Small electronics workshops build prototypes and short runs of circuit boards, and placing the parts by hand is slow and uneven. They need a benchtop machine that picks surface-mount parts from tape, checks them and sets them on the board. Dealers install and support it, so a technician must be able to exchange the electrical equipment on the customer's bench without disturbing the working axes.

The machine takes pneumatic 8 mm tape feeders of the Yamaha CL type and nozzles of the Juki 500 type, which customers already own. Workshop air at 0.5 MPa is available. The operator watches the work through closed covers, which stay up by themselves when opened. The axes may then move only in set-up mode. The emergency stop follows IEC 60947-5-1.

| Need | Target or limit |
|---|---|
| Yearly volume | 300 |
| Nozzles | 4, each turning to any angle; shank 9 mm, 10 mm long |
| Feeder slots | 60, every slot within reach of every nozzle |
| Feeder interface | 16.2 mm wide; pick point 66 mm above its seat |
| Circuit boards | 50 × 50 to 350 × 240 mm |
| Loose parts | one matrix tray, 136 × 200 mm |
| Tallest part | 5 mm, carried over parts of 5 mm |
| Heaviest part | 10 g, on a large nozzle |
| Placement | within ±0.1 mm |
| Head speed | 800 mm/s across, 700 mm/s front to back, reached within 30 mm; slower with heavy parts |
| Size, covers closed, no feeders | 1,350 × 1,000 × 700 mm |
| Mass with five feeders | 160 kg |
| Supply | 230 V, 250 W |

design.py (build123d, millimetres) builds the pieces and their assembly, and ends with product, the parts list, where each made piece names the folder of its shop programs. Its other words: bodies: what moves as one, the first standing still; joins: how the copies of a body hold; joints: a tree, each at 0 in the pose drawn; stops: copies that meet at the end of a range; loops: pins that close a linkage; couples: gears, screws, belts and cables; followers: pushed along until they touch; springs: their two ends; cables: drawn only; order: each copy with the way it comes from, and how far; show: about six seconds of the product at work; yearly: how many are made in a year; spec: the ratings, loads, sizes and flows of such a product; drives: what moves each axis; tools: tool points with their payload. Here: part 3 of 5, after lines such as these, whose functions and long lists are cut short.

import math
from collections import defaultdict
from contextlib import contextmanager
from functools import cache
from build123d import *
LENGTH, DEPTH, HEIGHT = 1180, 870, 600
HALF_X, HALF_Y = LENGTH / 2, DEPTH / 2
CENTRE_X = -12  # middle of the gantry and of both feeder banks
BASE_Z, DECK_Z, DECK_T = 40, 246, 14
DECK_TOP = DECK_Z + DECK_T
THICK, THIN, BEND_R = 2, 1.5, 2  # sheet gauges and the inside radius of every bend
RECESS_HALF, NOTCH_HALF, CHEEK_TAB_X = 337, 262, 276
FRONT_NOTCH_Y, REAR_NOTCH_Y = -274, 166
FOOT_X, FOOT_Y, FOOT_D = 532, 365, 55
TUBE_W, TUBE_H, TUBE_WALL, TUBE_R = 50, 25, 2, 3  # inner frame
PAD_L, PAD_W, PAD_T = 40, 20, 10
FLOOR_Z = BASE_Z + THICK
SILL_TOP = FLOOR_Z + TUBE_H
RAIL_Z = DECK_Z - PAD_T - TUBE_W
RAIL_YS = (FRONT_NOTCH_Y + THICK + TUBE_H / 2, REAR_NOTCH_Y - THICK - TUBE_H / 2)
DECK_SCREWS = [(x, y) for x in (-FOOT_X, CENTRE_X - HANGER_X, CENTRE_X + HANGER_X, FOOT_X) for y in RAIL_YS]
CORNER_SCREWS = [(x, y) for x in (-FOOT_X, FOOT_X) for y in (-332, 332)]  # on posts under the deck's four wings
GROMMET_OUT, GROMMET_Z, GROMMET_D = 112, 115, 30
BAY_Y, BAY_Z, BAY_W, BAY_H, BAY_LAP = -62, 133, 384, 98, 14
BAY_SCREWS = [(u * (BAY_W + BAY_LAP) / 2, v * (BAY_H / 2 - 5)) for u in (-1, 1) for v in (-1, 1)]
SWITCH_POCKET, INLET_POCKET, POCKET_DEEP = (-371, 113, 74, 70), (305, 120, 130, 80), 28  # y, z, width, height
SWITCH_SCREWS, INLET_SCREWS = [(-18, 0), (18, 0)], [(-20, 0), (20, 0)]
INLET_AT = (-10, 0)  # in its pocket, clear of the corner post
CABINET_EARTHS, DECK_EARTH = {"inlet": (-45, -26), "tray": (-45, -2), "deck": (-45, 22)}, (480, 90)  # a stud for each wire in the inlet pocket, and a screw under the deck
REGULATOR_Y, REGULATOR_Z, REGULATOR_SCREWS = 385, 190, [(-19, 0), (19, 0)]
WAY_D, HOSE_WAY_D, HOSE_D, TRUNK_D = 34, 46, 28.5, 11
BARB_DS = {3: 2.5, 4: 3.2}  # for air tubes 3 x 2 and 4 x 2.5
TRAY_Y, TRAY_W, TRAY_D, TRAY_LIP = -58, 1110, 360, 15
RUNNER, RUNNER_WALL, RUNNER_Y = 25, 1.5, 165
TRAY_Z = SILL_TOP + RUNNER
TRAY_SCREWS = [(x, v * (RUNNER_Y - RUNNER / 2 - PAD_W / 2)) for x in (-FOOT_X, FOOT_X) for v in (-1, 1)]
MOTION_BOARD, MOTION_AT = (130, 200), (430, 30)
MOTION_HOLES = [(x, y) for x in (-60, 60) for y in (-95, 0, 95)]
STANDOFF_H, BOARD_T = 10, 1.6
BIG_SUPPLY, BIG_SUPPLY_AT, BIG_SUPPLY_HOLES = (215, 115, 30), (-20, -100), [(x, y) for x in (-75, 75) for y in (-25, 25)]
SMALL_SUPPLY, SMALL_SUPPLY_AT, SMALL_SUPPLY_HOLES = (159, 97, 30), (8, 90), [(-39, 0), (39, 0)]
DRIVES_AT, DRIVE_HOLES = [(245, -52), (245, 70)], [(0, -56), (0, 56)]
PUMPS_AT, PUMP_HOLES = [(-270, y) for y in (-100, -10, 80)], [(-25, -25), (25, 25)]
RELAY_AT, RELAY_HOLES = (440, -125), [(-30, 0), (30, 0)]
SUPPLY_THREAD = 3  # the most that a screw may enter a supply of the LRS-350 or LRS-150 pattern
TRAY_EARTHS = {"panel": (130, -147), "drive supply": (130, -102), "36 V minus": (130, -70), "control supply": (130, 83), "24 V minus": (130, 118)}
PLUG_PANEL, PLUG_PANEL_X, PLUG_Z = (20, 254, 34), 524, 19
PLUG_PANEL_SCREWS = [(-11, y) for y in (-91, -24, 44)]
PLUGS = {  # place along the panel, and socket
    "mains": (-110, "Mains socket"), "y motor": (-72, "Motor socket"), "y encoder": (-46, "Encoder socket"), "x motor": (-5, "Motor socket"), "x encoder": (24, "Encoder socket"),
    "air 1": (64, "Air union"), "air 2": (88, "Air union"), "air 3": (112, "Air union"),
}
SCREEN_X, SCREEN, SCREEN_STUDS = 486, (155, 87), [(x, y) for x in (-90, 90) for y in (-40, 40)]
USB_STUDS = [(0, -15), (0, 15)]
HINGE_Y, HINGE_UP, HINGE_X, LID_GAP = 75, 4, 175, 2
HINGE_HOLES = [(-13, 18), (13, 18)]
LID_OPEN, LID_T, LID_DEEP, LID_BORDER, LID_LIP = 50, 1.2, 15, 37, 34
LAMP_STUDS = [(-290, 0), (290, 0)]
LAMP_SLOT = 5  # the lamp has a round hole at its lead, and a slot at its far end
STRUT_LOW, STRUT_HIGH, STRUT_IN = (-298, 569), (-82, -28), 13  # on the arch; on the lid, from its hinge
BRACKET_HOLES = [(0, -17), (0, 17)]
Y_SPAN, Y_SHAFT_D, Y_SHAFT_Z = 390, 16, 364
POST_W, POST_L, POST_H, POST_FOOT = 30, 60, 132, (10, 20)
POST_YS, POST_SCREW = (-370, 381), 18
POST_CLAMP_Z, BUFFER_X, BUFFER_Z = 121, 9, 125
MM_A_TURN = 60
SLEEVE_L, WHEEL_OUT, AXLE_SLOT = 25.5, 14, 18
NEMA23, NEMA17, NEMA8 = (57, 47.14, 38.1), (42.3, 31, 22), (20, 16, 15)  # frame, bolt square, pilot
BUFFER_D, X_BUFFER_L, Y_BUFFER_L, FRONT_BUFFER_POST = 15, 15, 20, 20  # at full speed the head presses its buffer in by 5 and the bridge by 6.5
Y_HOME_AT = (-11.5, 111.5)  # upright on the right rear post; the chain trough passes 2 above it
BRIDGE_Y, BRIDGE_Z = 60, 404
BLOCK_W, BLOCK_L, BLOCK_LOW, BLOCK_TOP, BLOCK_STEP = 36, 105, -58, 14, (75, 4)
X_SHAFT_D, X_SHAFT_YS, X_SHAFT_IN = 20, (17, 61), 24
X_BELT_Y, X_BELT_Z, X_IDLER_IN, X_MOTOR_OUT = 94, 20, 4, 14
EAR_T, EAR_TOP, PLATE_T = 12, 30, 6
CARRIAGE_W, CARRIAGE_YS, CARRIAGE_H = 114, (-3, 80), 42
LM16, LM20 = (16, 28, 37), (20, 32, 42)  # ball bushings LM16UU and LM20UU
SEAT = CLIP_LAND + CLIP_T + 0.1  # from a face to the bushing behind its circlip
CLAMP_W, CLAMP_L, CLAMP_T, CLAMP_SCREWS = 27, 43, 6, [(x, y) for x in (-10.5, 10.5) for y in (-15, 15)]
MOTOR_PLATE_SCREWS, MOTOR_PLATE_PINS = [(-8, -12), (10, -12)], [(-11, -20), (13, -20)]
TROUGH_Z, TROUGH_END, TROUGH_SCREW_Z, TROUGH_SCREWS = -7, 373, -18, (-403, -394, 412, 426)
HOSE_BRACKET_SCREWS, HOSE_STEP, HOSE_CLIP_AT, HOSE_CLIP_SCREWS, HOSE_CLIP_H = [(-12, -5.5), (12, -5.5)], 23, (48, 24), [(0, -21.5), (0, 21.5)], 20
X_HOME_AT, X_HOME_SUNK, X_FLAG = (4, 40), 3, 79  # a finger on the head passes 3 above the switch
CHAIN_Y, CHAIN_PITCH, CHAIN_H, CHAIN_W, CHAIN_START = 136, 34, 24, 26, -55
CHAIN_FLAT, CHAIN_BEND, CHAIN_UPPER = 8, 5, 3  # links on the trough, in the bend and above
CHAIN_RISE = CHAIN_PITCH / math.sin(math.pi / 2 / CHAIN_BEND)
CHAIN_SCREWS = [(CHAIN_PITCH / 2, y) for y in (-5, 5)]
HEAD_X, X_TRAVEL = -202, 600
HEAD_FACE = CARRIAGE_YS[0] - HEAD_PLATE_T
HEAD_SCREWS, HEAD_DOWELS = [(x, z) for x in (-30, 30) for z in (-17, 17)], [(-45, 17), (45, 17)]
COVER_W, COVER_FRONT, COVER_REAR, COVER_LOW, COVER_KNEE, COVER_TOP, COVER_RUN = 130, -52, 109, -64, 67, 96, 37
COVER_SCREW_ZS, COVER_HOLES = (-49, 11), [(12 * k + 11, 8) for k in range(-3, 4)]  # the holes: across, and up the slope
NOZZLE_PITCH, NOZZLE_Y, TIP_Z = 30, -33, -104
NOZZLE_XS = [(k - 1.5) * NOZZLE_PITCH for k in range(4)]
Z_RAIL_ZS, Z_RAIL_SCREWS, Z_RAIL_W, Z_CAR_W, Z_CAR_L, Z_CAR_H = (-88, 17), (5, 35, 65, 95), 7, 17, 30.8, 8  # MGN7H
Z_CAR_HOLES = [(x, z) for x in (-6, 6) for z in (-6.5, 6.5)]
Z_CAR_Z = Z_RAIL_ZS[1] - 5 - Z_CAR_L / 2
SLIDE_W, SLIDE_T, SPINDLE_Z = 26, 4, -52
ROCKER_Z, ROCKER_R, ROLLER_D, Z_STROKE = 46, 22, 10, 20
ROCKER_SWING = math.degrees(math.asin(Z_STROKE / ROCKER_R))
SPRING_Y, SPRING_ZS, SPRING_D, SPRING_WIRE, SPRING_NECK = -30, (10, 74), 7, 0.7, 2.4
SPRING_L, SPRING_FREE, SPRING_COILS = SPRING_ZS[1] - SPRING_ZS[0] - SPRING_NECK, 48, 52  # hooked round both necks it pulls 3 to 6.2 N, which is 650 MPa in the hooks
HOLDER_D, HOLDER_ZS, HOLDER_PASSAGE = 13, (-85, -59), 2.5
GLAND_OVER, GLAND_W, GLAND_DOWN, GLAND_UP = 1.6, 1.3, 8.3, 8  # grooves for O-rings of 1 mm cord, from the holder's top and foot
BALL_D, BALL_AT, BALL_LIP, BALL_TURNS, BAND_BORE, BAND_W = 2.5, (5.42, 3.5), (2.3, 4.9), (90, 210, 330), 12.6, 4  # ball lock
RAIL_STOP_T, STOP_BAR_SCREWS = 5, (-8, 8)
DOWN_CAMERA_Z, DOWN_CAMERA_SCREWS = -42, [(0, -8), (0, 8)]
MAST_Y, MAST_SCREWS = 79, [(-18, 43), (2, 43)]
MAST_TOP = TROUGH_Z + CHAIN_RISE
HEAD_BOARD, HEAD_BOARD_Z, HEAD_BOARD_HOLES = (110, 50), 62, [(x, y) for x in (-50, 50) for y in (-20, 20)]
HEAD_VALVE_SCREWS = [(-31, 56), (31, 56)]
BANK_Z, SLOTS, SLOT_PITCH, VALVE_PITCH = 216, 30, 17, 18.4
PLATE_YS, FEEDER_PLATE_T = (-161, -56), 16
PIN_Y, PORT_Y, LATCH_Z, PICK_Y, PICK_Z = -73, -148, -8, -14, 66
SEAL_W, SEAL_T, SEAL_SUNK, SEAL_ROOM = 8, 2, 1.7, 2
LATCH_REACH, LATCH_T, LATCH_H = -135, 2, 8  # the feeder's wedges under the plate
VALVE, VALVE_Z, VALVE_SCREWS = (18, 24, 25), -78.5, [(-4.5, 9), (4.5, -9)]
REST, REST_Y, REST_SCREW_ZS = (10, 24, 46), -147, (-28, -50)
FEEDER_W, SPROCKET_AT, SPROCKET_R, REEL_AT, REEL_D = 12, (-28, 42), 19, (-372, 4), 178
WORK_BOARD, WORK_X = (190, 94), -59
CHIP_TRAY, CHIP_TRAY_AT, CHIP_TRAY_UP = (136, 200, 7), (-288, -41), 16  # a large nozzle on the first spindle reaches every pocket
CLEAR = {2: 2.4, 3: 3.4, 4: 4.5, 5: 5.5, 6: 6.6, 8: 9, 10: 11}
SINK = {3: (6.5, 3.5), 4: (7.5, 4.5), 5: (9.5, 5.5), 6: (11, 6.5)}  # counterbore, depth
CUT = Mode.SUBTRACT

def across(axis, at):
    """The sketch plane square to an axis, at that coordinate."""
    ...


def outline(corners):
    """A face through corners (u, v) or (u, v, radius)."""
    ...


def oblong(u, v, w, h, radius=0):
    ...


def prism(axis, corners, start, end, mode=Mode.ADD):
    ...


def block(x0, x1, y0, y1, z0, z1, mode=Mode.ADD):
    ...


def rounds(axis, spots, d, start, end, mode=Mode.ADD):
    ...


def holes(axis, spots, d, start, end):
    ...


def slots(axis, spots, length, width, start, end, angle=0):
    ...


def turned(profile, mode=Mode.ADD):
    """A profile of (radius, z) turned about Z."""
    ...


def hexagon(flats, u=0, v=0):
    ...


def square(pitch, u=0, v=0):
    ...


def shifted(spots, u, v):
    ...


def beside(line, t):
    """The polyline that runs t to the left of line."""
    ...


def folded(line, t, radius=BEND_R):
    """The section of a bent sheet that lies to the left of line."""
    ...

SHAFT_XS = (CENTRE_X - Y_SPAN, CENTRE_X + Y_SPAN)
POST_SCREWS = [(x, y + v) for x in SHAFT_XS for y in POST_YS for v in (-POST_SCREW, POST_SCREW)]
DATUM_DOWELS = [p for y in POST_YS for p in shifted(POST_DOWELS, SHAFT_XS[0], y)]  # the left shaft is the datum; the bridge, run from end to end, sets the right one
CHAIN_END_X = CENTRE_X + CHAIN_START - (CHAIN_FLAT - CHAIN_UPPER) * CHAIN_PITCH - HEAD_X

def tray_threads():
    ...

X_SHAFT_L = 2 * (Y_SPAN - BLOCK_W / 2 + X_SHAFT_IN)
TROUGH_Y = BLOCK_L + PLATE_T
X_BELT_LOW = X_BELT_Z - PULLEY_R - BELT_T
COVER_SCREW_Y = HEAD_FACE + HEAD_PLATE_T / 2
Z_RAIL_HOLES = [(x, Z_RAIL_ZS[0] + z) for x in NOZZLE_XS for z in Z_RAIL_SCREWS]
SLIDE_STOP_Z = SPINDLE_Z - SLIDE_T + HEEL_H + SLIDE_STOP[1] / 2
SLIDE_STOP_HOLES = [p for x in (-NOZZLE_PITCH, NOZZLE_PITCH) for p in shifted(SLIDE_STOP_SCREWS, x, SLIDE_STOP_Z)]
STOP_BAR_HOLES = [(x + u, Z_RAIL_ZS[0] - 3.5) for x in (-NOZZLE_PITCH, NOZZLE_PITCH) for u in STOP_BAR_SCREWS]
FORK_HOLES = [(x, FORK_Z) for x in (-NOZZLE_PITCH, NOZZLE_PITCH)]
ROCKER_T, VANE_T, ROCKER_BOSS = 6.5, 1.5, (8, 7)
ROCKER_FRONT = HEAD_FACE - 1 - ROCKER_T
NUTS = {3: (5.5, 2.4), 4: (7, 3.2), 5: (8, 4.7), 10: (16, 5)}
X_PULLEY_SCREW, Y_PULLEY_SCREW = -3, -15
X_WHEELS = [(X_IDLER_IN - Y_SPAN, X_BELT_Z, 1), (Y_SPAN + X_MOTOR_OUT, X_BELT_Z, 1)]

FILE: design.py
def make_chain_link():
    """Pins at x = 0, eyes one pitch on."""
    p, r, w = CHAIN_PITCH, CHAIN_H / 2, CHAIN_W / 2
    with BuildPart() as part:
        for s in (-1, 1):
            block(r + 0.4, p - r - 0.4, s * (w - 4), s * w, -r, r)
            block(0, r + 1, s * (w - 4), s * (w - 2.1), -r + 2.5, r - 2.5)
            block(p - r - 1, p, s * (w - 1.9), s * w, -r, r)
            rounds("Y", [(0, 0)], CHAIN_H - 1, s * (w - 4), s * (w - 2.1))
            rounds("Y", [(0, 0)], 6, s * (w - 4), s * w)
            rounds("Y", [(p, 0)], CHAIN_H, s * (w - 1.9), s * w)
            block(r + 0.4, p - r - 0.4, -w, w, s * (r - 3), s * r)
        holes("Y", [(p, 0)], 6.4, -w, w)
        holes("Z", CHAIN_SCREWS, CLEAR[3], -r, r)
    return part.part


def make_hose_clip():
    with BuildPart() as part:
        prism("X", [(-25, 0), (25, 0), (25, 3), (10, 3), (10, 7), (-10, 7), (-10, 3), (-25, 3)], -7, 7)
        rounds("X", [(0, HOSE_CLIP_H)], HOSE_D + 5.5, -7, 7)
        holes("X", [(0, HOSE_CLIP_H)], HOSE_D + 0.5, -7, 7)
        holes("Z", HOSE_CLIP_SCREWS, CLEAR[3], 0, 3)
    return part.part


def make_feeder_valve():
    """Its port face is y = 0."""
    w, d, h = VALVE
    with BuildPart() as part:
        prism("Y", oblong(0, 0, w, h, 1), -d, 0)
        holes("Y", VALVE_SCREWS, 3.2, -d, 0)
    return part.part


def make_port_fitting():
    with BuildPart() as part:
        turned([(1.2, -4), (2.5, -4), (2.5, 0), (4.5, 0), (4.5, 11), (3.5, 12), (3.5, 14), (2, 14), (2, 4), (1.2, 4)])
    return part.part


def make_valve_elbow():
    with BuildPart() as part:
        rounds("Z", [(0, 0)], 5, -4, 0)
        prism("Z", hexagon(8), 0, 4)
        rounds("Z", [(0, 0)], 7, 4, 14)
        rounds("Y", [(0, 9)], 8, -13, 0)
        holes("Y", [(0, 9)], 4, -13, 0)
        holes("Z", [(0, 0)], 2, -4, 9)
    return part.part


def make_air_fitting():
    with BuildPart() as part:
        turned([(2, -7), (5, -7), (5, 0), (7, 0), (7, 14), (5.5, 15), (5.5, 18), (3, 18), (3, 4), (2, 4)])
    return part.part


def make_air_plug():
    with BuildPart() as part:
        turned([(0, -7), (5, -7), (5, 0), (7, 0), (7, 4), (0, 4)])
        prism("Z", hexagon(5), 0, 4, CUT)
    return part.part


def make_regulator():
    """Its bracket lies on z = 0, and y is up."""
    with BuildPart() as part:
        block(-25, 25, -8, 8, 0, 2)
        block(-20, 20, -42, -8, 0, 40)
        rounds("Y", [(0, 21)], 27, -8, 26)
        rounds("Y", [(0, 21)], 34, -112, -42)
        rounds("Z", [(0, -25)], 32, 40, 52)
        rounds("X", [(-25, 21)], 14, -32, 32)
        holes("Z", REGULATOR_SCREWS, CLEAR[4], 0, 2)
    return part.part

def make_feeder():
    u, front = FEEDER_W / 2, PLATE_YS[0] - 0.5
    with BuildPart() as part:
        prism("X", [(-3, 8), (-10, 0), (front, 0), (front, -30), (-172, -36, 4), (-188, -28, 6), (-200, 22, 10), (-262, 32), (-262, 68), (-178, 68), (-166, 96, 8), (-146, 96, 8),
                    (-132, 62), (-112, 62), (-108, PICK_Z), (-3, PICK_Z, 3)], -u, u)
        with Locations((0, PIN_Y, -7.5)):
            Cone(1.5, 1.98, 1)
        rounds("Z", [(0, PIN_Y)], 3.96, -7, 0)
        block(-u, u, PORT_Y - SEAL_W / 2 - 1, PORT_Y + SEAL_W / 2 + 1, 0, 0.5, CUT)  # only a land round the port meets the seal: 20 N
        rounds("Z", [(0, PORT_Y)], 6, 0, 0.5)
        block(-u - LATCH_T, u + LATCH_T, -184, front, -FEEDER_PLATE_T - LATCH_H - 3, -FEEDER_PLATE_T - LATCH_H)
        holes("Y", [(0, LATCH_Z)], 3, front, -200)
        holes("Z", [(0, PORT_Y)], 2.5, 0, 6)
        holes("X", [SPROCKET_AT], 2 * SPROCKET_R + 2, 0, u)
        holes("X", [SPROCKET_AT], 6.1, -u, u)
        for corners in ([(-56, 12), (-100, 12), (-100, 28), (-56, 22)], [(-56, 32), (-84, 36), (-72, 56), (-56, 56)], [(-94, 38), (-122, 34), (-122, 54), (-84, 56)], [(-110, 8), (-150, 8), (-150, 26), (-110, 26)]):
            prism("X", [(*c, 2) for c in corners], 2, u, CUT)
        holes("X", [(-156, 52)], 44, 3, u)
        rounds("X", [(-156, 52)], 38, 3, u)
        holes("X", [(-156, 86), (-150, 78), (-163, 77), (-186, 10), (-12, 12), (-215, 48)], 5, -u, u)
        block(-2.5, 2.5, -20, -9, PICK_Z - 1, PICK_Z, CUT)
    return part.part


def make_feeder_sprocket():
    with BuildPart() as part:
        rounds("Z", [(0, 0)], 2 * SPROCKET_R - 2, 0.2, 3)
        rounds("Z", [(0, 0)], 6, -FEEDER_W / 2, 5)
        with PolarLocations(SPROCKET_R - 1, 30), Locations((0, 0, 1.6)):
            Box(2, 1.2, 1.2)
    return part.part


def make_feeder_latch():
    """A coned pin squares the feeder, and two wedges beside the port fitting draw it down onto the plate, 26 inside the edge that it would tip over."""
    u, top = FEEDER_W / 2 + 0.1, -FEEDER_PLATE_T - LATCH_Z
    with BuildPart() as part:
        rounds("Y", [(0, 0)], 3, -196, PLATE_YS[0] + 3)
        with Locations(across("Y", PLATE_YS[0] + 4)):
            Cone(0.7, 1.5, 2)
        block(-u - LATCH_T, u + LATCH_T, -202, -196, top - LATCH_H, 4)
        for s in (-1, 1):
            prism("X", [(-196, top - LATCH_H), (LATCH_REACH + 8, top - LATCH_H), (LATCH_REACH + 8, top - 1), (LATCH_REACH, top), (-196, top)], *sorted((s * u, s * (u + LATCH_T))))
    return part.part


def feeder_handle(line, thick):
    with BuildPart() as part:
        prism("X", folded(line, thick, 11), -5, 5)
        block(-5, 5, line[-1][0] - 3, line[-1][0] + 30, 68, 80)
        block(-6, 6, -300, -170, 50, 68, CUT)
    return part.part


def make_blue_handle():
    return feeder_handle([(-140, 98), (-134, 122), (-172, 138), (-232, 122), (-246, 92), (-232, 68)], 11)


def make_black_handle():
    return feeder_handle([(-140, 104), (-160, 138), (-266, 178), (-250, 126), (-250, 68)], 11)


def make_reel_holder():
    u = FEEDER_W / 2
    lip = [(-412, -116), (-458, -59)]
    with BuildPart() as part:
        prism("X", [(-417, 127, 4), (-241, 85), (-241, 34), (-327, -56), *lip, (-425, 10)], -u - 1.5, -u)
        prism("X", lip + beside(lip, -1.5)[::-1], -u - 1.5, u + 2.5)
        prism("X", [(-372, 22, 9), (-327, -56), *lip], u + 1.2, u + 2.5)
        prism("X", [(-416, 126), (-404, 123), (-404, 121), (-416, 124)], -u - 1, u)
        holes("X", [REEL_AT], 6, -u - 2, u + 3)
    return part.part


def make_reel_pin():
    with BuildPart() as part:
        rounds("X", [(0, 0)], 6, -FEEDER_W / 2 - 1.5, FEEDER_W / 2 + 2.5)
    return part.part


def make_reel():
    """EIA-481 reel of 178 mm with 8 mm tape, on the holder's pin."""
    r = REEL_D / 2
    with BuildPart() as part:
        turned([(3.05, -5.4), (r, -5.4), (r, -4.2), (66, -4.2), (66, 5.2), (r, 5.2), (r, 6.4), (3.05, 6.4)])
        window = outline([(36, -16, 5), (74, -38, 6), (84, 0, 60), (74, 38, 6), (36, 16, 5)])
        for turn in (0, 120, 240):
            for z in (-5.4, 5.2):
                extrude(Pos(0, 0, z) * Rot(0, 0, turn + 100) * window, amount=1.2, dir=(0, 0, 1), mode=CUT)
    return part.part


def make_chip_tray():
    w, d, h = CHIP_TRAY
    with BuildPart() as part:
        prism("Z", oblong(0, 0, w, d, 3), 0, h)
        with Locations((0, 0, h)), GridLocations(21, 21, 6, 9):
            Box(15, 16, 6, mode=CUT)
    return part.part


def make_work_board():
    w, d = WORK_BOARD
    with BuildPart() as part:
        block(-w / 2, w / 2, -d / 2, d / 2, 0, BOARD_T)
        for x, y, side, h in ((-70, 10, 12, 1.6), (-35, -18, 7, 1), (-5, 20, 14, 1.6), (25, -10, 6, 2), (62, 14, 10, 5), (78, -20, 7, 3)):
            block(x - side / 2, x + side / 2, y - side / 2, y + side / 2, BOARD_T, BOARD_T + h)
    return part.part


@cache
def hinge_leaf(knuckles):
    """From the pin; the leaf lies toward +y."""
    with BuildPart() as part:
        prism("Z", [(-22, 4.5), (22, 4.5), (22, 26, 3), (-22, 26, 3)], -HINGE_UP, 2 - HINGE_UP)
        for x0, x1 in knuckles:
            rounds("X", [(0, 0)], 2 * HINGE_UP, x0, x1)
            block(x0, x1, 0, 5, -HINGE_UP, 2 - HINGE_UP)
        if len(knuckles) > 1:
            rounds("X", [(0, 0)], 4, -22, 22)
        else:
            holes("X", [(0, 0)], 4.1, -22, 22)
        holes("Z", HINGE_HOLES, CLEAR[4], -HINGE_UP, 2 - HINGE_UP)
    return part.part


def make_ball_stud():
    with BuildPart() as part:
        Sphere(4)
        turned([(0, 0), (2, 0), (2, 9), (4.5, 9), (4.5, STRUT_IN), (2.5, STRUT_IN), (2.5, STRUT_IN + 6), (0, STRUT_IN + 6)])
    return part.part


def make_strut_bracket():
    """From the ball; its foot lies on the lid's return, and the ball points to +x."""
    top = -STRUT_HIGH[1] - HINGE_UP - LID_DEEP
    with BuildPart() as part:
        Sphere(4)
        rounds("X", [(0, 0)], 4, -9, 0)
        prism("X", [(-8, -6, 5), (8, -6, 5), (8, top), (-8, top)], -11, -8.5)
        prism("Z", oblong(-10, 0, 14, 46, 3), top - 2.5, top)
        holes("Z", shifted(BRACKET_HOLES, -10, 0), CLEAR[4], top - 2.5, top)
    return part.part


def strut_socket():
    Sphere(6)
    Sphere(4.05, mode=CUT)
    holes("X", [(0, 0)], 5.4, -7, 7)


STRUT_TUBE_END = 118


def make_strut_tube():
    with BuildPart() as part:
        strut_socket()
        turned([(0, 5), (3.5, 5), (3.5, 28), (7.5, 29), (7.5, STRUT_TUBE_END, 1), (3.05, STRUT_TUBE_END), (3.05, 33), (0, 33)])
    return part.part


def make_strut_rod():
    with BuildPart() as part:
        strut_socket()
        turned([(0, -5), (4, -5), (4, -18), (3, -18), (3, -100), (0, -100)])
    return part.part


def make_touch_panel():
    """From the hood's outer face."""
    with BuildPart() as part:
        prism("Z", oblong(0, 0, 190, 104, 3), -THIN - 2, -THIN)
        block(-82, 82, -50, 50, -26, -THIN)
        block(0.2 - SCREEN[0] / 2, SCREEN[0] / 2 - 0.2, 0.2 - SCREEN[1] / 2, SCREEN[1] / 2 - 0.2, -THIN, 0)
        holes("Z", SCREEN_STUDS, CLEAR[3], -THIN - 2, -THIN)
    return part.part


def make_usb_socket():
    with BuildPart() as part:
        prism("Z", oblong(0, 0, 11, 38, 4), -THIN - 3, -THIN)
        block(-5.5, 5.5, -10, 10, -30, -THIN)
        block(-3.8, 3.8, -7.8, 7.8, -THIN, 0)
        block(-2.6, 2.6, -6.3, 6.3, -9, 0, CUT)  # USB type A
        holes("Z", USB_STUDS, CLEAR[3], -THIN - 3, -THIN)
    return part.part


def make_stop_button():
    with BuildPart() as part:
        turned([(0, -16), (11, -16), (11, 0), (14.5, 0), (14.5, 10), (12, 11), (12, 15), (20, 16), (20, 24, 3), (12, 28, 20), (0, 29)])
    return part.part


def make_stop_contact():
    with BuildPart() as part:
        prism("Z", oblong(0, 0, 30, 40, 3), -44, 0)
        holes("Z", [(0, 0)], 22, -16, 0)
    return part.part


def make_main_switch():
    with BuildPart() as part:
        prism("Z", oblong(0, 0, 46, 46, 4), -42, 0)
        rounds("Z", [(0, 0)], 6, 0, 14)
        holes("Z", SWITCH_SCREWS, 4, -9, 0)
    return part.part


def make_switch_knob():
    with BuildPart() as part:
        rounds("Z", [(0, 0)], 26, 5, 10)
        prism("Z", oblong(0, 0, 10, 46, 3), 10, 24)
        holes("Z", [(0, 0)], 6, 5, 14)
    return part.part


def make_mains_inlet():
    with BuildPart() as part:
        prism("Z", oblong(0, 0, 50, 36, 5), 0, 3)
        prism("Z", oblong(0, 0, 27.4, 31.4, 2), -26, 0)
        prism("Z", [(-12, -4), (12, -4), (12, 8), (8, 12), (-8, 12), (-12, 8)], -14, 3, CUT)
        for x, y in ((-7, 2), (7, 2), (0, 6)):
            block(x - 1, x + 1, y - 2, y + 2, -14, -1)
        holes("Z", INLET_SCREWS, CLEAR[3], 0, 3)
    return part.part


def power_supply(size, spots, m):
    w, d, h = size
    with BuildPart() as part:
        block(-w / 2, w / 2, -d / 2, d / 2, 0, h)
        block(w / 2 - 14, w / 2, 2 - d / 2, d / 2 - 2, 16, h, CUT)
        slots("Z", [(x, 0) for x in range(-60, 41, 10)], d - 30, 3, h - 2, h, 90)
        holes("Z", spots, m, 0, SUPPLY_THREAD + 1)
    return part.part


def make_motor_drive():
    with BuildPart() as part:
        block(-37.5, 37.5, -59.5, 59.5, 0, 3)
        block(-37.5, 37.5, -51, 51, 3, 34)
        block(37.5, 46, -46, 46, 10, 22)
        holes("Z", DRIVE_HOLES, CLEAR[3], 0, 3)
    return part.part


def make_pump():
    """Diaphragm pump on a rubber-bushed foot; both barbs point to +x."""
    with BuildPart() as part:
        prism("Z", oblong(0, 0, 62, 62, 5), 0, 3)
        block(0, 36, -19, 19, 3, 52)
        rounds("X", [(0, 24)], 36, -58, 0)
        rounds("X", [(-10, 44), (10, 44)], BARB_DS[4], 36, 46)
        holes("Z", PUMP_HOLES, CLEAR[3], 0, 3)
    return part.part


def make_relay():
    with BuildPart() as part:
        block(-35, 35, -14, 14, 0, 3)
        block(-24, 24, -16, 16, 3, 50)
        holes("Z", RELAY_HOLES, CLEAR[3], 0, 3)
    return part.part


def make_lamp():
    with BuildPart() as part:
        block(-297, 297, -8, 8, -3, 0)
        block(-282, 282, -8, 8, -9, -3)
        slots("Z", LAMP_STUDS[:1], LAMP_SLOT, CLEAR[3], -3, 0)
        holes("Z", LAMP_STUDS[1:], CLEAR[3], -3, 0)
    return part.part


# ======== Where each copy sits, on which body, and in what order it is fitted
# Set screws and all screws on bridge and head get medium thread lock; fittings and plugs for air get thread sealant.

UP, DOWN, LEFT, RIGHT, FRONT, REAR = (0, 0, 1), (0, 0, -1), (-1, 0, 0), (1, 0, 0), (0, -1, 0), (0, 1, 0)
AT, BODIES, JOINS, JOINTS, FASTENERS = defaultdict(list), defaultdict(list), [], [], {}
COUPLES, FOLLOWERS, LOOPS, SPRINGS, STOPS, DRIVES, TOOLS, CABLES = ([] for _ in range(8))
STEPS, HERE = [[]], [(Location(), "frame")]


def point(*p):
    return [round(v, 4) for v in (HERE[-1][0] * Pos(*p)).position]


def way_of(way):
    return [round(v, 6) for v in (HERE[-1][0] * Pos(*way)).position - HERE[-1][0].position]


def facing(origin, way, x_dir=None):
    return Plane(origin, x_dir=x_dir, z_dir=way).location


@contextmanager
def within(frame=Location(), body=None):
    """Places and ways are given in this frame, and copies ride on this body."""
    HERE.append((HERE[-1][0] * frame, body or HERE[-1][1]))
    yield
    HERE.pop()


@contextmanager
def group(name, way, travel):
    """What is built aside and goes in as one."""
    STEPS.append([])
    yield
    steps = STEPS.pop()
    STEPS[-1].append({"group": name, "steps": steps})
    step(["@" + name], way, travel)


def place(name, *places, on=None):
    AT[name] += [HERE[-1][0] * p for p in places]
    copies = [f"{name}-{k + 1}" for k in range(len(AT[name]) - len(places), len(AT[name]))]
    BODIES[on or HERE[-1][1]] += copies
    return copies


def step(copies, way=None, travel=30):
    """The way in is a word, a direction, or a list of moves from the place outward."""
    if isinstance(way, str):
        how = {"in_place": way}
    elif isinstance(way, list) and isinstance(way[0], tuple):
        how = {"path": [way_of(move) for move in way]}
    else:
        how = {"from": way_of(way), "travel": travel} if way and STEPS[-1] else {}
    STEPS[-1].append({"put": copies, **how})
    return copies


def put(name, *places, way=None, travel=30, on=None, **joined):
    """Fits copies in one step; weld="Belly-1" and the like join each of them to other copies."""
    copies = step(place(name, *places, on=on), way, travel)
    JOINS.extend([c, other, kind] for kind, others in joined.items() for other in ([others] if isinstance(others, str) else others) for c in copies)
    return copies[0] if len(copies) == 1 else copies


def spots_on(axis, spots, at, sign):
    way = [sign * (axis == a) for a in "XYZ"]
    return [facing(across(axis, at).from_local_coords(spot), way) for spot in spots], way


KINDS = {"Cap screw": "ISO4762", "Button screw": "ISO7380", "Pan screw": "ISO7045", "Set screw": "ISO4026", "Stud": "STUD", "Standoff": "STANDOFF"}


def screws(kind, m, length, axis, spots, at, sign, on=None, then=(), **joined):
    """Screws whose heads bear at that coordinate and face the way of sign."""
    name = f"{kind} M{m}x{length}"
    FASTENERS[name] = {"bought": f"{KINDS[kind]} M{m}x{length}"}
    places, way = spots_on(axis, spots, at, sign)
    way = [tuple(v * (length + 3) for v in way), *then] if then else [-v for v in way] if joined else way
    return put(name, *places, way=way, travel=length + 3, on=on, **joined)


def nuts(m, axis, spots, at, sign):
    FASTENERS[f"Nut M{m}"] = {"bought": f"ISO4032 M{m}"}
    places, way = spots_on(axis, spots, at, sign)
    return put(f"Nut M{m}", *places, way=way, travel=10)


def clinch(m, axis, spots, at, sign, sheet):
    """Nuts that are pressed into a sheet, on its face at that coordinate."""
    FASTENERS[f"Clinch nut M{m}"] = {"bought": f"CLINCH M{m}"}
    places, way = spots_on(axis, spots, at, sign)
    put(f"Clinch nut M{m}", *places, way=way, travel=5, press=sheet)


def lock_nuts(axis, spots, at, sign):
    places, way = spots_on(axis, spots, at, sign)
    put("Lock nut", *places, way=way, travel=12)


def joint(name, kind, at, axis, on=None, **more):
    JOINTS.append({"name": name, "type": kind, "on": on or HERE[-1][1], "moves": name, "at": point(*at), "axis": way_of(axis), **more})


def motor(name, frame, rotor_body, *extra):
    """A stepper's case and rotor, fitted from behind."""
    with within(frame):
        return step(place(f"{name} case", Location()) + place(f"{name} rotor", Location(), on=rotor_body) + [c for n, p in extra for c in place(n, p)], DOWN, 40)


def cable(d, colour, *runs, bend=3.6):
    """Runs are (body, corner, corner, ...); corners are rounded to bend diameters, and the cable swings free from one run to the next."""
    through = []
    for body, *corners in runs:
        corners = [Vector(c) for c in corners]
        ways = [(b - a).normalized() for a, b in zip(corners, corners[1:])]
        stations = [(corners[0], ways[0])]
        for c, u, v in zip(corners[1:], ways, ways[1:]):
            back = bend * d * math.tan(math.radians(u.get_angle(v)) / 2)
            stations += [(c - u * back, u), (c + v * back, v)]
        stations.append((corners[-1], ways[-1]))
        kept = [s for k, s in enumerate(stations) if not k or (s[0] - stations[k - 1][0]).dot(s[1]) > 1.5]
        through += [[body, point(*p), way_of(tuple(w))] for p, w in kept]
    CABLES.append({"d": d, "finish": colour, "through": through})


def earth_lug(stud_in=None):
    """Toothed washer and ring lug on a face at z = 0, under the nut of a pressed-in stud or under a screw."""
    if stud_in:
        sheet, thickness = stud_in
        screws("Stud", 4, 12, "Z", [(0, 0)], -thickness, 1, press=sheet)
    put("Lock washer", Location(), way=UP)
    put("Earth lug", Pos(0, 0, 0.5), way=UP)
    if stud_in:
        nuts(4, "Z", [(0, 0)], 1.3, 1)
    else:
        screws("Cap screw", 4, 10, "Z", [(0, 0)], 1.3, 1)


SWITCH_FRAME, INLET_FRAME = (Pos(HALF_X - THICK - POCKET_DEEP, y, z) * Plane.YZ.location for y, z, *_ in (SWITCH_POCKET, INLET_POCKET))
CABINET_STUDS = {name: INLET_FRAME * facing((*at, 0), DOWN, REAR) for name, at in CABINET_EARTHS.items()}
DECK_LUG = facing((*DECK_EARTH, DECK_Z), DOWN, REAR)


def fit_cabinet():
    belly, pods, uprights, sills = put("Belly", Pos(CENTRE_X, 0, 0)), {}, defaultdict(list), []
    for s, side in ((-1, "Left"), (1, "Right")):
        with group(f"{side.lower()} pod", (s, 0, 0), 30):
            pods[s] = put(f"{side} pod", Location(), weld=belly)
            clinch(4, "X", shifted(BAY_SCREWS, BAY_Y, BAY_Z), s * (HALF_X - THICK), -s, pods[s])
        for end, y in (("Front", FRONT_NOTCH_Y + REST_Y), ("Rear", REAR_NOTCH_Y - REST_Y)):
            spots = [(y, BANK_Z + z) for z in REST_SCREW_ZS] + shifted(REGULATOR_SCREWS, REGULATOR_Y, REGULATOR_Z) * (s > 0 < y)
            with group(f"{end} {side} wall".lower(), UP, 200):
                wall = put(f"{end} recess wall", Pos(CENTRE_X + s * (RECESS_HALF + THICK / 2), 0, 0), weld=[pods[s], belly])
                clinch(4, "X", spots, CENTRE_X + s * (RECESS_HALF + THICK), s, wall)
    put("Switch pocket", SWITCH_FRAME, way=LEFT, weld=pods[1])
    with group("inlet pocket", LEFT, 30), within(INLET_FRAME):
        inlet = put("Inlet pocket", Location(), weld=pods[1])
        clinch(3, "Z", shifted(INLET_SCREWS, *INLET_AT), 0, -1, inlet)
    for s, side in pods.items():
        pads = put("Foot pad", *[Pos(s * FOOT_X, y, FLOOR_Z) for y in (-FOOT_Y, FOOT_Y)], way=(-s, 0, 0), travel=60, weld=side)
        sills.append(put("Sill", Pos(s * FOOT_X, 0, FLOOR_Z + TUBE_H / 2) * Rot(90, 0, 0), way=(-s, 0, 0), travel=60, weld=[side, *pads]))
        for y in RAIL_YS:
            uprights[y].append(put("Upright", Pos(s * FOOT_X, y, (SILL_TOP + RAIL_Z) / 2), way=UP, travel=200, weld=sills[-1]))
        for x, y in (p for p in CORNER_SCREWS if p[0] * s > 0):
            post = put("Corner post", Pos(x, y, (SILL_TOP + DECK_Z - PAD_T) / 2), way=UP, travel=200, weld=sills[-1])
            put("Deck pad", Pos(x, y, DECK_Z - PAD_T) * Rot(0, 0, 90), way=UP, weld=post)
    for v in (-1, 1):
        runner = put("Tray runner", Pos(0, TRAY_Y + v * RUNNER_Y, TRAY_Z - RUNNER / 2) * Rot(0, 90, 0), way=UP, travel=200, weld=sills)
        put("Deck pad", *[Pos(x, TRAY_Y + y, TRAY_Z - PAD_T) for x, y in TRAY_SCREWS if y * v > 0], way=UP, weld=runner)
    for y in RAIL_YS:
        rail = put("Cross rail", Pos(0, y, RAIL_Z + TUBE_W / 2) * Rot(0, 90, 0), way=UP, travel=70, weld=uprights[y])
        put("Deck pad", *[Pos(x, v, DECK_Z - PAD_T) for x, v in DECK_SCREWS if v == y], way=UP, weld=rail)
    feet = [(x, y) for x in (-FOOT_X, FOOT_X) for y in (-FOOT_Y, FOOT_Y)]
    with group("feet", DOWN, 25):
        put("Foot", *[Pos(x, y, 0) for x, y in feet])
        put("Foot nut", *[Pos(x, y, BASE_Z - NUTS[10][1]) for x, y in feet], way=UP)
    for s in pods:
        spots = [(FRONT_NOTCH_Y - GROMMET_OUT, GROMMET_Z), (REAR_NOTCH_Y + GROMMET_OUT, GROMMET_Z)]
        put("Grommet", *spots_on("X", spots, CENTRE_X + s * RECESS_HALF, s)[0], way=(-s, 0, 0))
        ys = (FRONT_NOTCH_Y + REST_Y, REAR_NOTCH_Y - REST_Y)
        put("Plate rest", *[Pos(CENTRE_X + s * (RECESS_HALF - REST[0] / 2), y, BANK_Z) for y in ys], way=(-s, 0, 0))
        screws("Button screw", 4, 14, "X", [(y, BANK_Z + z) for y in ys for z in REST_SCREW_ZS], CENTRE_X + s * (RECESS_HALF - REST[0]), -s)
    with within(SWITCH_FRAME):
        put("Main switch", Location(), way=[(0, 0, -110), (0, 200, 0)])
        screws("Button screw", 4, 10, "Z", SWITCH_SCREWS, THICK, 1)
        put("Main switch knob", Location(), way=UP)
    for frame in CABINET_STUDS.values():
        with within(frame):
            earth_lug((inlet, THICK))
    with within(INLET_FRAME * Pos(*INLET_AT)):
        put("Mains inlet", Pos(0, 0, THICK), way=UP, travel=60)
        screws("Button screw", 3, 8, "Z", INLET_SCREWS, THICK + 3, 1)


def fit_electrics():
    with within(Pos(0, TRAY_Y, TRAY_Z)):
        with group("electrics", RIGHT, LENGTH):
            tray = put("Electrical tray", Location())
            panel_screws = shifted(PLUG_PANEL_SCREWS, PLUG_PANEL_X, 0)
            clinch(3, "Z", tray_threads() + panel_screws, 0, -1, tray)
            screws("Standoff", 3, STANDOFF_H, "Z", shifted(MOTION_HOLES, *MOTION_AT), 0, 1, press=tray)
            for at in TRAY_EARTHS.values():
                with within(Pos(*at, THIN)):
                    earth_lug((tray, THIN))
            with within(Pos(PLUG_PANEL_X, 0, THIN)), group("plug panel", UP, 30):
                put("Plug panel", Location())
                for y, kind in PLUGS.values():
                    put(kind, facing((0, y, PLUG_Z), RIGHT), way=RIGHT)
                    put(f"{kind} nut", facing((-THIN, y, PLUG_Z), LEFT, UP), way=LEFT)
            screws("Button screw", 3, 6, "Z", panel_screws, 2 * THIN, 1)
            put("Motion board", Pos(*MOTION_AT, STANDOFF_H), way=UP)
            screws("Pan screw", 3, 6, "Z", shifted(MOTION_HOLES, *MOTION_AT), STANDOFF_H + BOARD_T, 1)
            put("Drive supply", Pos(*BIG_SUPPLY_AT, THIN), way=UP)
            put("Supply washer", *spots_on("Z", shifted(BIG_SUPPLY_HOLES, *BIG_SUPPLY_AT), 0, -1)[0], way=DOWN)
            screws("Pan screw", 4, 5, "Z", shifted(BIG_SUPPLY_HOLES, *BIG_SUPPLY_AT), -0.8, -1)
            put("Control supply", Pos(*SMALL_SUPPLY_AT, THIN), way=UP)
            screws("Pan screw", 3, 4, "Z", shifted(SMALL_SUPPLY_HOLES, *SMALL_SUPPLY_AT), 0, -1)
            put("Motor drive", *[Pos(*at, THIN) for at in DRIVES_AT], way=UP)
            put("Pump", *[Pos(*at, THIN) for at in PUMPS_AT], way=UP)
            put("Stop relay", Pos(*RELAY_AT, THIN), way=UP)
            screws("Button screw", 3, 6, "Z", tray_threads(), THIN + 3, 1)
        screws("Cap screw", 6, 10, "Z", TRAY_SCREWS, THIN, 1)


def fit_bay_covers():
    for s in (-1, 1):
        with within(facing((s * HALF_X, BAY_Y, BAY_Z), (s, 0, 0), REAR)):
            put("Bay cover", Location(), way=UP)
            screws("Button screw", 4, 6, "Z", BAY_SCREWS, THIN, 1)


def fit_bushings(name, size, axis, spots, start, span):
    """Two ball bushings in each bore, with a spacer between them and a circlip at each end."""
    put(f"{name} circlip", *spots_on(axis, spots, start + span - SEAT, 1)[0], way=spots_on(axis, spots, 0, 1)[1], travel=12)
    for piece, at in (("bushing", span - SEAT), ("bushing spacer", span - SEAT - size[2] - 0.05), ("bushing", SEAT + size[2]), ("circlip", SEAT)):
        places, way = spots_on(axis, spots, start + at, -1)
        put(f"{name} {piece}", *places, way=way, travel=at + 3)


def fit_rocker(name, x):
    """A Z motor with its rocker and two rollers; returns the rollers' outer rings."""
    face = CARRIAGE_YS[0]
    case, rotor = motor("Z motor", facing((x, face, ROCKER_Z), FRONT, DOWN), name)
    screws("Cap screw", 3, 8, "Y", square(NEMA17[1], x, ROCKER_Z), HEAD_FACE + SINK[3][1], -1)
    joint(name, "hinge", (x, face, ROCKER_Z), REAR, range=[-ROCKER_SWING, ROCKER_SWING])
    DRIVES.append({"joint": name, "by": [case, rotor], "rated": 0.28, "peak": 0.4, "speed": 900})
    rollers = []
    with within(Pos(x, ROCKER_FRONT, ROCKER_Z) * Plane.XZ.location, name):
        put("Rocker", Location(), way=UP)
        screws("Set screw", 3, 6, "Y", [(0, -ROCKER_T / 2)], -8, -1)
        for s, side in ((-1, "left"), (1, "right")):
            at, body = Pos(s * ROCKER_R, 0, 0.5), f"{name} {side} roller"
            put("Roller washer", Pos(s * ROCKER_R, 0, 0), way=UP)
            rollers.append(step(place("Roller inner ring", at) + place("Roller outer ring", at, on=body), UP)[1])
            screws("Cap screw", 3, 10, "Z", [(s * ROCKER_R, 0)], 4.5, 1)
            joint(body, "hinge", at.position, UP)
    return rollers


def fit_spindle(k, roller):
    """One Z slide with its spring, rotation motor, holder and nozzle."""
    x, slide, spindle = NOZZLE_XS[k], f"z{k + 1}", f"nozzle {k + 1}"
    front = HEAD_FACE - Z_CAR_H - SLIDE_T
    joint(slide, "slide", (x, HEAD_FACE - 3, Z_CAR_Z), UP, range=[-Z_STROKE, 0])
    with within(body=slide):
        with group(slide, FRONT, 40):
            plate = put("Z slide", Pos(x, NOZZLE_Y, SPINDLE_Z))
            case, rotor, _ = motor("Nozzle motor", facing((x, NOZZLE_Y, SPINDLE_Z), DOWN, FRONT), spindle, ("Vacuum swivel", Pos(0, 0, -30) * Rot(180, 0, 0)))
            screws("Cap screw", 2, 6, "Z", square(NEMA8[1], x, NOZZLE_Y), SPINDLE_Z - SLIDE_T, -1)
        screws("Cap screw", 2, 6, "Y", shifted(Z_CAR_HOLES, x, Z_CAR_Z), front, -1)
        put("Lower spring post", facing((x, front, SPRING_ZS[0]), FRONT), way=FRONT)
        joint(spindle, "hinge", (x, NOZZLE_Y, SPINDLE_Z), UP, range=[-180, 180])
    put("Upper spring post", facing((x, HEAD_FACE, SPRING_ZS[1]), FRONT), way=FRONT)
    low = SPRING_ZS[0] + SPRING_NECK / 2
    spring = put("Return spring", Pos(x, SPRING_Y, low), way=FRONT)
    SPRINGS.append({"copy": spring, "from": [slide, point(x, SPRING_Y, low)], "to": ["head", point(x, SPRING_Y, low + SPRING_L)]})
    FOLLOWERS.append({"joint": slide, "between": [plate, roller], "toward": 1})
    STOPS.append({"joint": slide, "at": 0, "between": [plate, f"Slide stop-{k // 2 + 1}"]})
    with within(Pos(x, NOZZLE_Y, 0), spindle):
        with group(f"holder {k + 1}", DOWN, 15):
            put("Nozzle holder", Pos(0, 0, HOLDER_ZS[0]) * Rot(0, 0, 180))
            put("Shaft O ring", Pos(0, 0, HOLDER_ZS[1] - GLAND_DOWN), way=UP, travel=12)
            with within(Pos(0, 0, HOLDER_ZS[0])):
                put("O ring", Pos(0, 0, GLAND_UP), way=DOWN, travel=12)
                balls = []
                for turn in BALL_TURNS:
                    with within(Rot(0, 0, 180 + turn)):
                        balls.append(put("Lock ball", Pos(BALL_AT[0], 0, BALL_AT[1]), way=RIGHT, travel=5))
                put("Lock band", Pos(0, 0, BALL_AT[1]), way=DOWN, travel=10)
        screws("Set screw", 3, 4, "Y", [(0, HOLDER_ZS[1] - 5)], -6, -1)
        tip, _ = step(place("Small nozzle" if k < 2 else "Large nozzle", Pos(0, 0, TIP_Z)) + place("Nozzle collar", Pos(0, 0, TIP_Z)), DOWN, 15)
        JOINS.extend([tip, ball, "snap"] for ball in balls)
        TOOLS.append({"on": tip, "at": point(0, 0, TIP_Z), "payload_kg": 0.01})  # with a large nozzle, which holds 0.48 N at 0.6 bar
    DRIVES.append({"joint": spindle, "by": [case, rotor], "rated": 0.012, "peak": 0.018, "speed": 1200})


def fit_head():
    carriage = put("Carriage", Location())
    put("Head dowel", *spots_on("Y", HEAD_DOWELS, CARRIAGE_YS[0] + 6.5, -1)[0], way=FRONT, press=carriage)
    fit_bushings("X", LM20, "X", [(y, 0) for y in X_SHAFT_YS], -CARRIAGE_W / 2, CARRIAGE_W)
    with group("head plate", FRONT, 45):
        put("Head plate", Location())
        put("Down camera", Pos(0, CARRIAGE_YS[0], DOWN_CAMERA_Z), way=REAR)
        screws("Cap screw", 3, 8, "Y", shifted(DOWN_CAMERA_SCREWS, 0, DOWN_CAMERA_Z), HEAD_FACE + SINK[3][1], -1)
        rollers = fit_rocker("rocker a", -NOZZLE_PITCH) + fit_rocker("rocker b", NOZZLE_PITCH)
    screws("Cap screw", 4, 10, "Y", HEAD_SCREWS, HEAD_FACE + SINK[4][1], -1)
    put("Optical fork", *[Pos(x, HEAD_FACE, z) for x, z in FORK_HOLES], way=UP)
    screws("Button screw", 3, 8, "Y", FORK_HOLES, HEAD_FACE - 3, -1)
    put("Z rail", *[Pos(x, HEAD_FACE, Z_RAIL_ZS[0]) for x in NOZZLE_XS], way=FRONT)
    screws("Cap screw", 2, 8, "Y", Z_RAIL_HOLES, HEAD_FACE - 2.5, -1)
    step([place("Z car", Pos(x, HEAD_FACE, Z_CAR_Z), on=f"z{k + 1}")[0] for k, x in enumerate(NOZZLE_XS)], DOWN, 110)
    put("Slide stop", *[Pos(x, HEAD_FACE, SLIDE_STOP_Z) * Plane.XZ.location for x in (-NOZZLE_PITCH, NOZZLE_PITCH)], way=FRONT)
    put("Rail stop", *[Pos(x, HEAD_FACE, STOP_BAR_HOLES[0][1]) * Plane.XZ.location for x in (-NOZZLE_PITCH, NOZZLE_PITCH)], way=FRONT)
    screws("Button screw", 3, 10, "Y", SLIDE_STOP_HOLES + STOP_BAR_HOLES, HEAD_FACE - RAIL_STOP_T, -1)
    for k, roller in enumerate(rollers):
        fit_spindle(k, roller)
    with group("mast", REAR, 50):
        mast = put("Head mast", Location())
        spots = shifted(HEAD_BOARD_HOLES, 0, HEAD_BOARD_Z)
        screws("Standoff", 3, 8, "Y", spots, MAST_Y, 1, press=mast)
        clinch(3, "Y", HEAD_VALVE_SCREWS, MAST_Y + THICK, 1, mast)
        put("Head valves", Pos(0, MAST_Y, HEAD_VALVE_SCREWS[0][1]), way=FRONT)
        screws("Cap screw", 3, 16, "Y", HEAD_VALVE_SCREWS, MAST_Y - 12, -1)
        put("Head board", facing((0, MAST_Y + 8, HEAD_BOARD_Z), REAR, LEFT), way=REAR)
        screws("Pan screw", 3, 6, "Y", spots, MAST_Y + 8 + BOARD_T, 1)
    screws("Cap screw", 4, 8, "Z", MAST_SCREWS, CARRIAGE_H / 2 + THICK, 1)


def fit_idler(name, frame, belt, pulley_copy, rotor, way=UP, kind="Idler"):
    with within(frame):
        _, wheel = step(place(f"{kind} sleeve", Location()) + place(f"{kind} wheel", Location(), on=name), way, 40)
        joint(name, "hinge", (0, 0, WHEEL_OUT), UP)
    COUPLES.append({"follows": name, "drive": rotor, "between": [wheel, pulley_copy], "belt": belt})

def chain_joints(x):
    """Angles of the drag chain's joints, from the fixed end on, with the head x from where it is drawn."""
    count, bend = CHAIN_FLAT + CHAIN_BEND + CHAIN_UPPER, 180 / CHAIN_BEND

    def headings(start, turn):
        return [min(max(k - start + 0.5, 0), CHAIN_BEND) * turn for k in range(count)]

    def miss(start, turn):
        angles = [math.radians(a) for a in headings(start, turn)]
        return -CHAIN_PITCH * (sum(map(math.cos, angles)) - CHAIN_FLAT + CHAIN_UPPER) - x, CHAIN_PITCH * sum(map(math.sin, angles)) - CHAIN_RISE

    start, turn = CHAIN_FLAT - x / (2 * CHAIN_PITCH), bend
    for _ in range(20):
        (e, f), (e1, f1), (e2, f2) = miss(start, turn), miss(start + 1e-5, turn), miss(start, turn + 1e-5)
        a, b, c, d = (e1 - e) / 1e-5, (e2 - e) / 1e-5, (f1 - f) / 1e-5, (f2 - f) / 1e-5
        start, turn = start - (d * e - b * f) / (a * d - b * c), turn - (a * f - c * e) / (a * d - b * c)
    angles = headings(start, turn)
    return [b - a for a, b in zip([0] + angles, angles)]


CHAIN_LINKS = []


def fit_chain():
    bends = [0] + chain_joints(0) + [0]
    bodies = ["bridge", *(f"chain {k}" for k in range(1, len(bends) - 1)), "head"]
    frame = Pos(CHAIN_START + CHAIN_PITCH, CHAIN_Y, TROUGH_Z + CHAIN_H / 2) * Rot(0, 180, 0)
    for k, (body, bend) in enumerate(zip(bodies, bends)):
        frame = frame * Rot(0, bend, 0)
        with within(frame, body):
            put("Chain link", Location(), way="opened")
            CHAIN_LINKS.append((body, HERE[-1][0]))
            if body == "head":
                LOOPS.append({"between": [bodies[k - 1], body], "at": point(0, 0, 0), "axis": list(REAR)})
            elif k:
                joint(body, "hinge", (0, 0, 0), REAR, on=bodies[k - 1], range=[-round(bend), 42 - round(bend)], limp=True)
        frame = frame * Pos(CHAIN_PITCH, 0, 0)
    for body, x, z, sheet in (("bridge", CHAIN_START, TROUGH_Z, THIN), ("head", HEAD_X - CENTRE_X + CHAIN_END_X, MAST_TOP, THICK)):
        with within(body=body):
            screws("Button screw", 3, 8, "Z", shifted(CHAIN_SCREWS, x, CHAIN_Y), z + 3, 1, then=[(40, 0, 0)])
            nuts(3, "Z", shifted(CHAIN_SCREWS, x, CHAIN_Y), z - sheet, -1)


HEAD = Pos(HEAD_X - CENTRE_X, 0, 0)
X_RANGE = [CENTRE_X - HEAD_X - X_TRAVEL / 2, CENTRE_X - HEAD_X + X_TRAVEL / 2]
Y_RANGE = [POST_YS[0] + POST_L / 2 + FRONT_BUFFER_POST + Y_BUFFER_L - BRIDGE_Y, POST_YS[1] - POST_L / 2 - Y_BUFFER_L - BRIDGE_Y - TROUGH_Y - THIN]


def fit_bridge():
    with within(HEAD, "head"), group("head", UP, 30):
        fit_head()
    put("X shaft", *[facing((-X_SHAFT_L / 2, y, 0), RIGHT) for y in X_SHAFT_YS], way=RIGHT, travel=300)
    for s, side, end in ((-1, "Left", X_RANGE[0]), (1, "Right", X_RANGE[1])):
        with within(Pos(s * Y_SPAN, 0, 0)):
            with group(f"{side.lower()} end", (s, 0, 0), 30):
                put(f"{side} end block", Location())
                fit_bushings("Y", LM16, "Y", [(0, Y_SHAFT_Z - BRIDGE_Z)], 0, BLOCK_L)
                stop = put("Buffer", facing((-s * BLOCK_W / 2, sum(X_SHAFT_YS) / 2, 0), (-s, 0, 0)), way=(-s, 0, 0))
            screws("Cap screw", 8, 25, "X", [(y, 0) for y in X_SHAFT_YS], s * BLOCK_W / 2, s)
        STOPS.append({"joint": "head", "at": end, "between": ["Carriage-1", stop]})
    with within(Pos(Y_SPAN, 0, 0)):
        put("X home switch", Pos(*X_HOME_AT, BLOCK_TOP - X_HOME_SUNK) * Rot(0, 0, 180), way=UP)
        screws("Cap screw", 3, 12, "Z", [X_HOME_AT], BLOCK_TOP - X_HOME_SUNK + 7, 1)
        plate = put("X motor plate", Pos(0, BLOCK_L, 0), way=REAR)
        put("Spring pin", *spots_on("Y", MOTOR_PLATE_PINS, TROUGH_Y, -1)[0], way=REAR, press=[plate, "Right end block-1"])
        screws("Cap screw", 4, 10, "Y", MOTOR_PLATE_SCREWS, TROUGH_Y - SINK[4][1], 1)
        with within(facing((X_MOTOR_OUT, TROUGH_Y, X_BELT_Z), FRONT, UP)):
            with group("x motor", DOWN, 40):
                case, rotor = motor("X motor", Location(), "x pulley")
                wheel = put("X pulley", Pos(0, 0, TROUGH_Y - X_BELT_Y), way=UP, on="x pulley")
                screws("Set screw", 4, 4, "X", [(0, TROUGH_Y - X_BELT_Y + X_PULLEY_SCREW)], 7.5, 1, on="x pulley")
            screws("Cap screw", 4, 10, "Z", square(NEMA23[1]), -5, -1)
            joint("x pulley", "hinge", (0, 0, 0), DOWN)
        with within(Pos(X_MOTOR_OUT, BLOCK_L + PLATE_T / 2, X_BELT_Z + 29)):
            with group("hose bracket", UP, 30):
                bracket = put("Hose bracket", Location())
                clinch(3, "Z", shifted(HOSE_CLIP_SCREWS, *HOSE_CLIP_AT), HOSE_STEP, -1, bracket)
            screws("Button screw", 4, 6, "Y", HOSE_BRACKET_SCREWS, -PLATE_T / 2 - THICK, -1)
            put("Hose clip", Pos(*HOSE_CLIP_AT, HOSE_STEP + THICK), way=UP)
            screws("Button screw", 3, 8, "Z", shifted(HOSE_CLIP_SCREWS, *HOSE_CLIP_AT), HOSE_STEP + THICK + 3, 1)
    axle = X_WHEELS[0][:2]
    put("Idler spacer", facing((axle[0], EAR_T, axle[1]), REAR), way=UP)
    fit_idler("x idler", facing((axle[0], BLOCK_L - SLEEVE_L, axle[1]), REAR, RIGHT), "X belt-1", wheel, "x pulley", way=FRONT)
    screws("Cap screw", 5, 120, "Y", [axle], 0, -1)
    lock_nuts("Y", [axle], TROUGH_Y, 1)
    belt = put("X belt", Pos(0, X_BELT_Y, 0), way="wound")  # tensioned to 45 N a strand, which the motor's bearing bears
    with within(HEAD, "head"):
        clamp = put("Belt clamp", Pos(0, X_BELT_Y, X_BELT_LOW + CLAMP_T) * Rot(180, 0, 90), way=[(0, 0, 3), (0, 30, 0)])
        screws("Cap screw", 3, 14, "Z", [(y, X_BELT_Y + x) for x, y in CLAMP_SCREWS], X_BELT_LOW - 8, -1)
        with group("head cover", UP, 170):
            cover = put("Head cover", Location())
            for s in (-1, 1):
                put("Cover side", Pos(s * (COVER_W - THIN) / 2, 0, 0), way=(s, 0, 0), weld=cover)
        for s in (-1, 1):
            screws("Button screw", 3, 6, "X", [(COVER_SCREW_Y, z) for z in COVER_SCREW_ZS], s * COVER_W / 2, s)
    put("Chain trough", Location(), way=REAR)
    screws("Button screw", 4, 8, "Y", [(x, TROUGH_SCREW_Z) for x in TROUGH_SCREWS], TROUGH_Y + THIN, 1)
    fit_chain()
    joint("head", "slide", (HEAD_X - CENTRE_X, X_SHAFT_YS[0], 0), RIGHT, range=X_RANGE)
    COUPLES.append({"follows": "x pulley", "drive": "head", "ratio": -360 / MM_A_TURN, "between": [wheel, clamp], "belt": belt})
    DRIVES.append({"joint": "head", "by": [case, rotor], "rated": 75, "peak": 120, "speed": 800})


BRIDGE = Pos(CENTRE_X, BRIDGE_Y, BRIDGE_Z)


def fit_gantry():
    put("Post dowel", *[Pos(*at, DECK_TOP - 10) for at in DATUM_DOWELS], way=UP, press="Deck-1")
    with group("gantry", UP, 40):
        with within(BRIDGE, "bridge"), group("bridge", UP, 30):
            fit_bridge()
        put("Y shaft", *[facing((x, POST_YS[0] - POST_L / 2, Y_SHAFT_Z), REAR) for x in SHAFT_XS], way=REAR, travel=600)
        for s, x in zip((-1, 1), SHAFT_XS):
            ends = ((FRONT_BUFFER_POST, "Left end block-1"), (0, "Chain trough-1"))
            for y, v, (length, meets), end in zip(POST_YS, (-1, 1), ends, Y_RANGE):
                put("Y post", Pos(x, y, DECK_TOP) * Rot(0, 0, 90 + 90 * s), way=(0, v, 0), travel=70, clamp=f"Y shaft-{1 + (s > 0)}")
                screws("Cap screw", 5, 30, "X", [(y, DECK_TOP + POST_CLAMP_Z)], x - s * POST_W / 2, -s)
                with within(facing((x - s * BUFFER_X, y - v * POST_L / 2, DECK_TOP + BUFFER_Z), (0, -v, 0))):
                    if length:
                        put("Front buffer post", Location(), way=UP, travel=10)
                    stop = put("Y buffer", Pos(0, 0, length), way=UP, travel=10)
                if s < 0:
                    STOPS.append({"joint": "bridge", "at": end, "between": [meets, stop]})
        home = (POST_YS[1] + Y_HOME_AT[0], DECK_TOP + Y_HOME_AT[1])
        put("Proximity switch", facing((SHAFT_XS[1] - POST_W / 2, *home), LEFT, UP), way=LEFT)
        screws("Cap screw", 3, 10, "X", [home], SHAFT_XS[1] - POST_W / 2 - 7, -1)
    screws("Cap screw", 6, 25, "Z", POST_SCREWS, DECK_Z, -1)
    joint("bridge", "slide", (SHAFT_XS[0], BRIDGE_Y + BLOCK_L / 2, Y_SHAFT_Z), REAR, range=Y_RANGE)
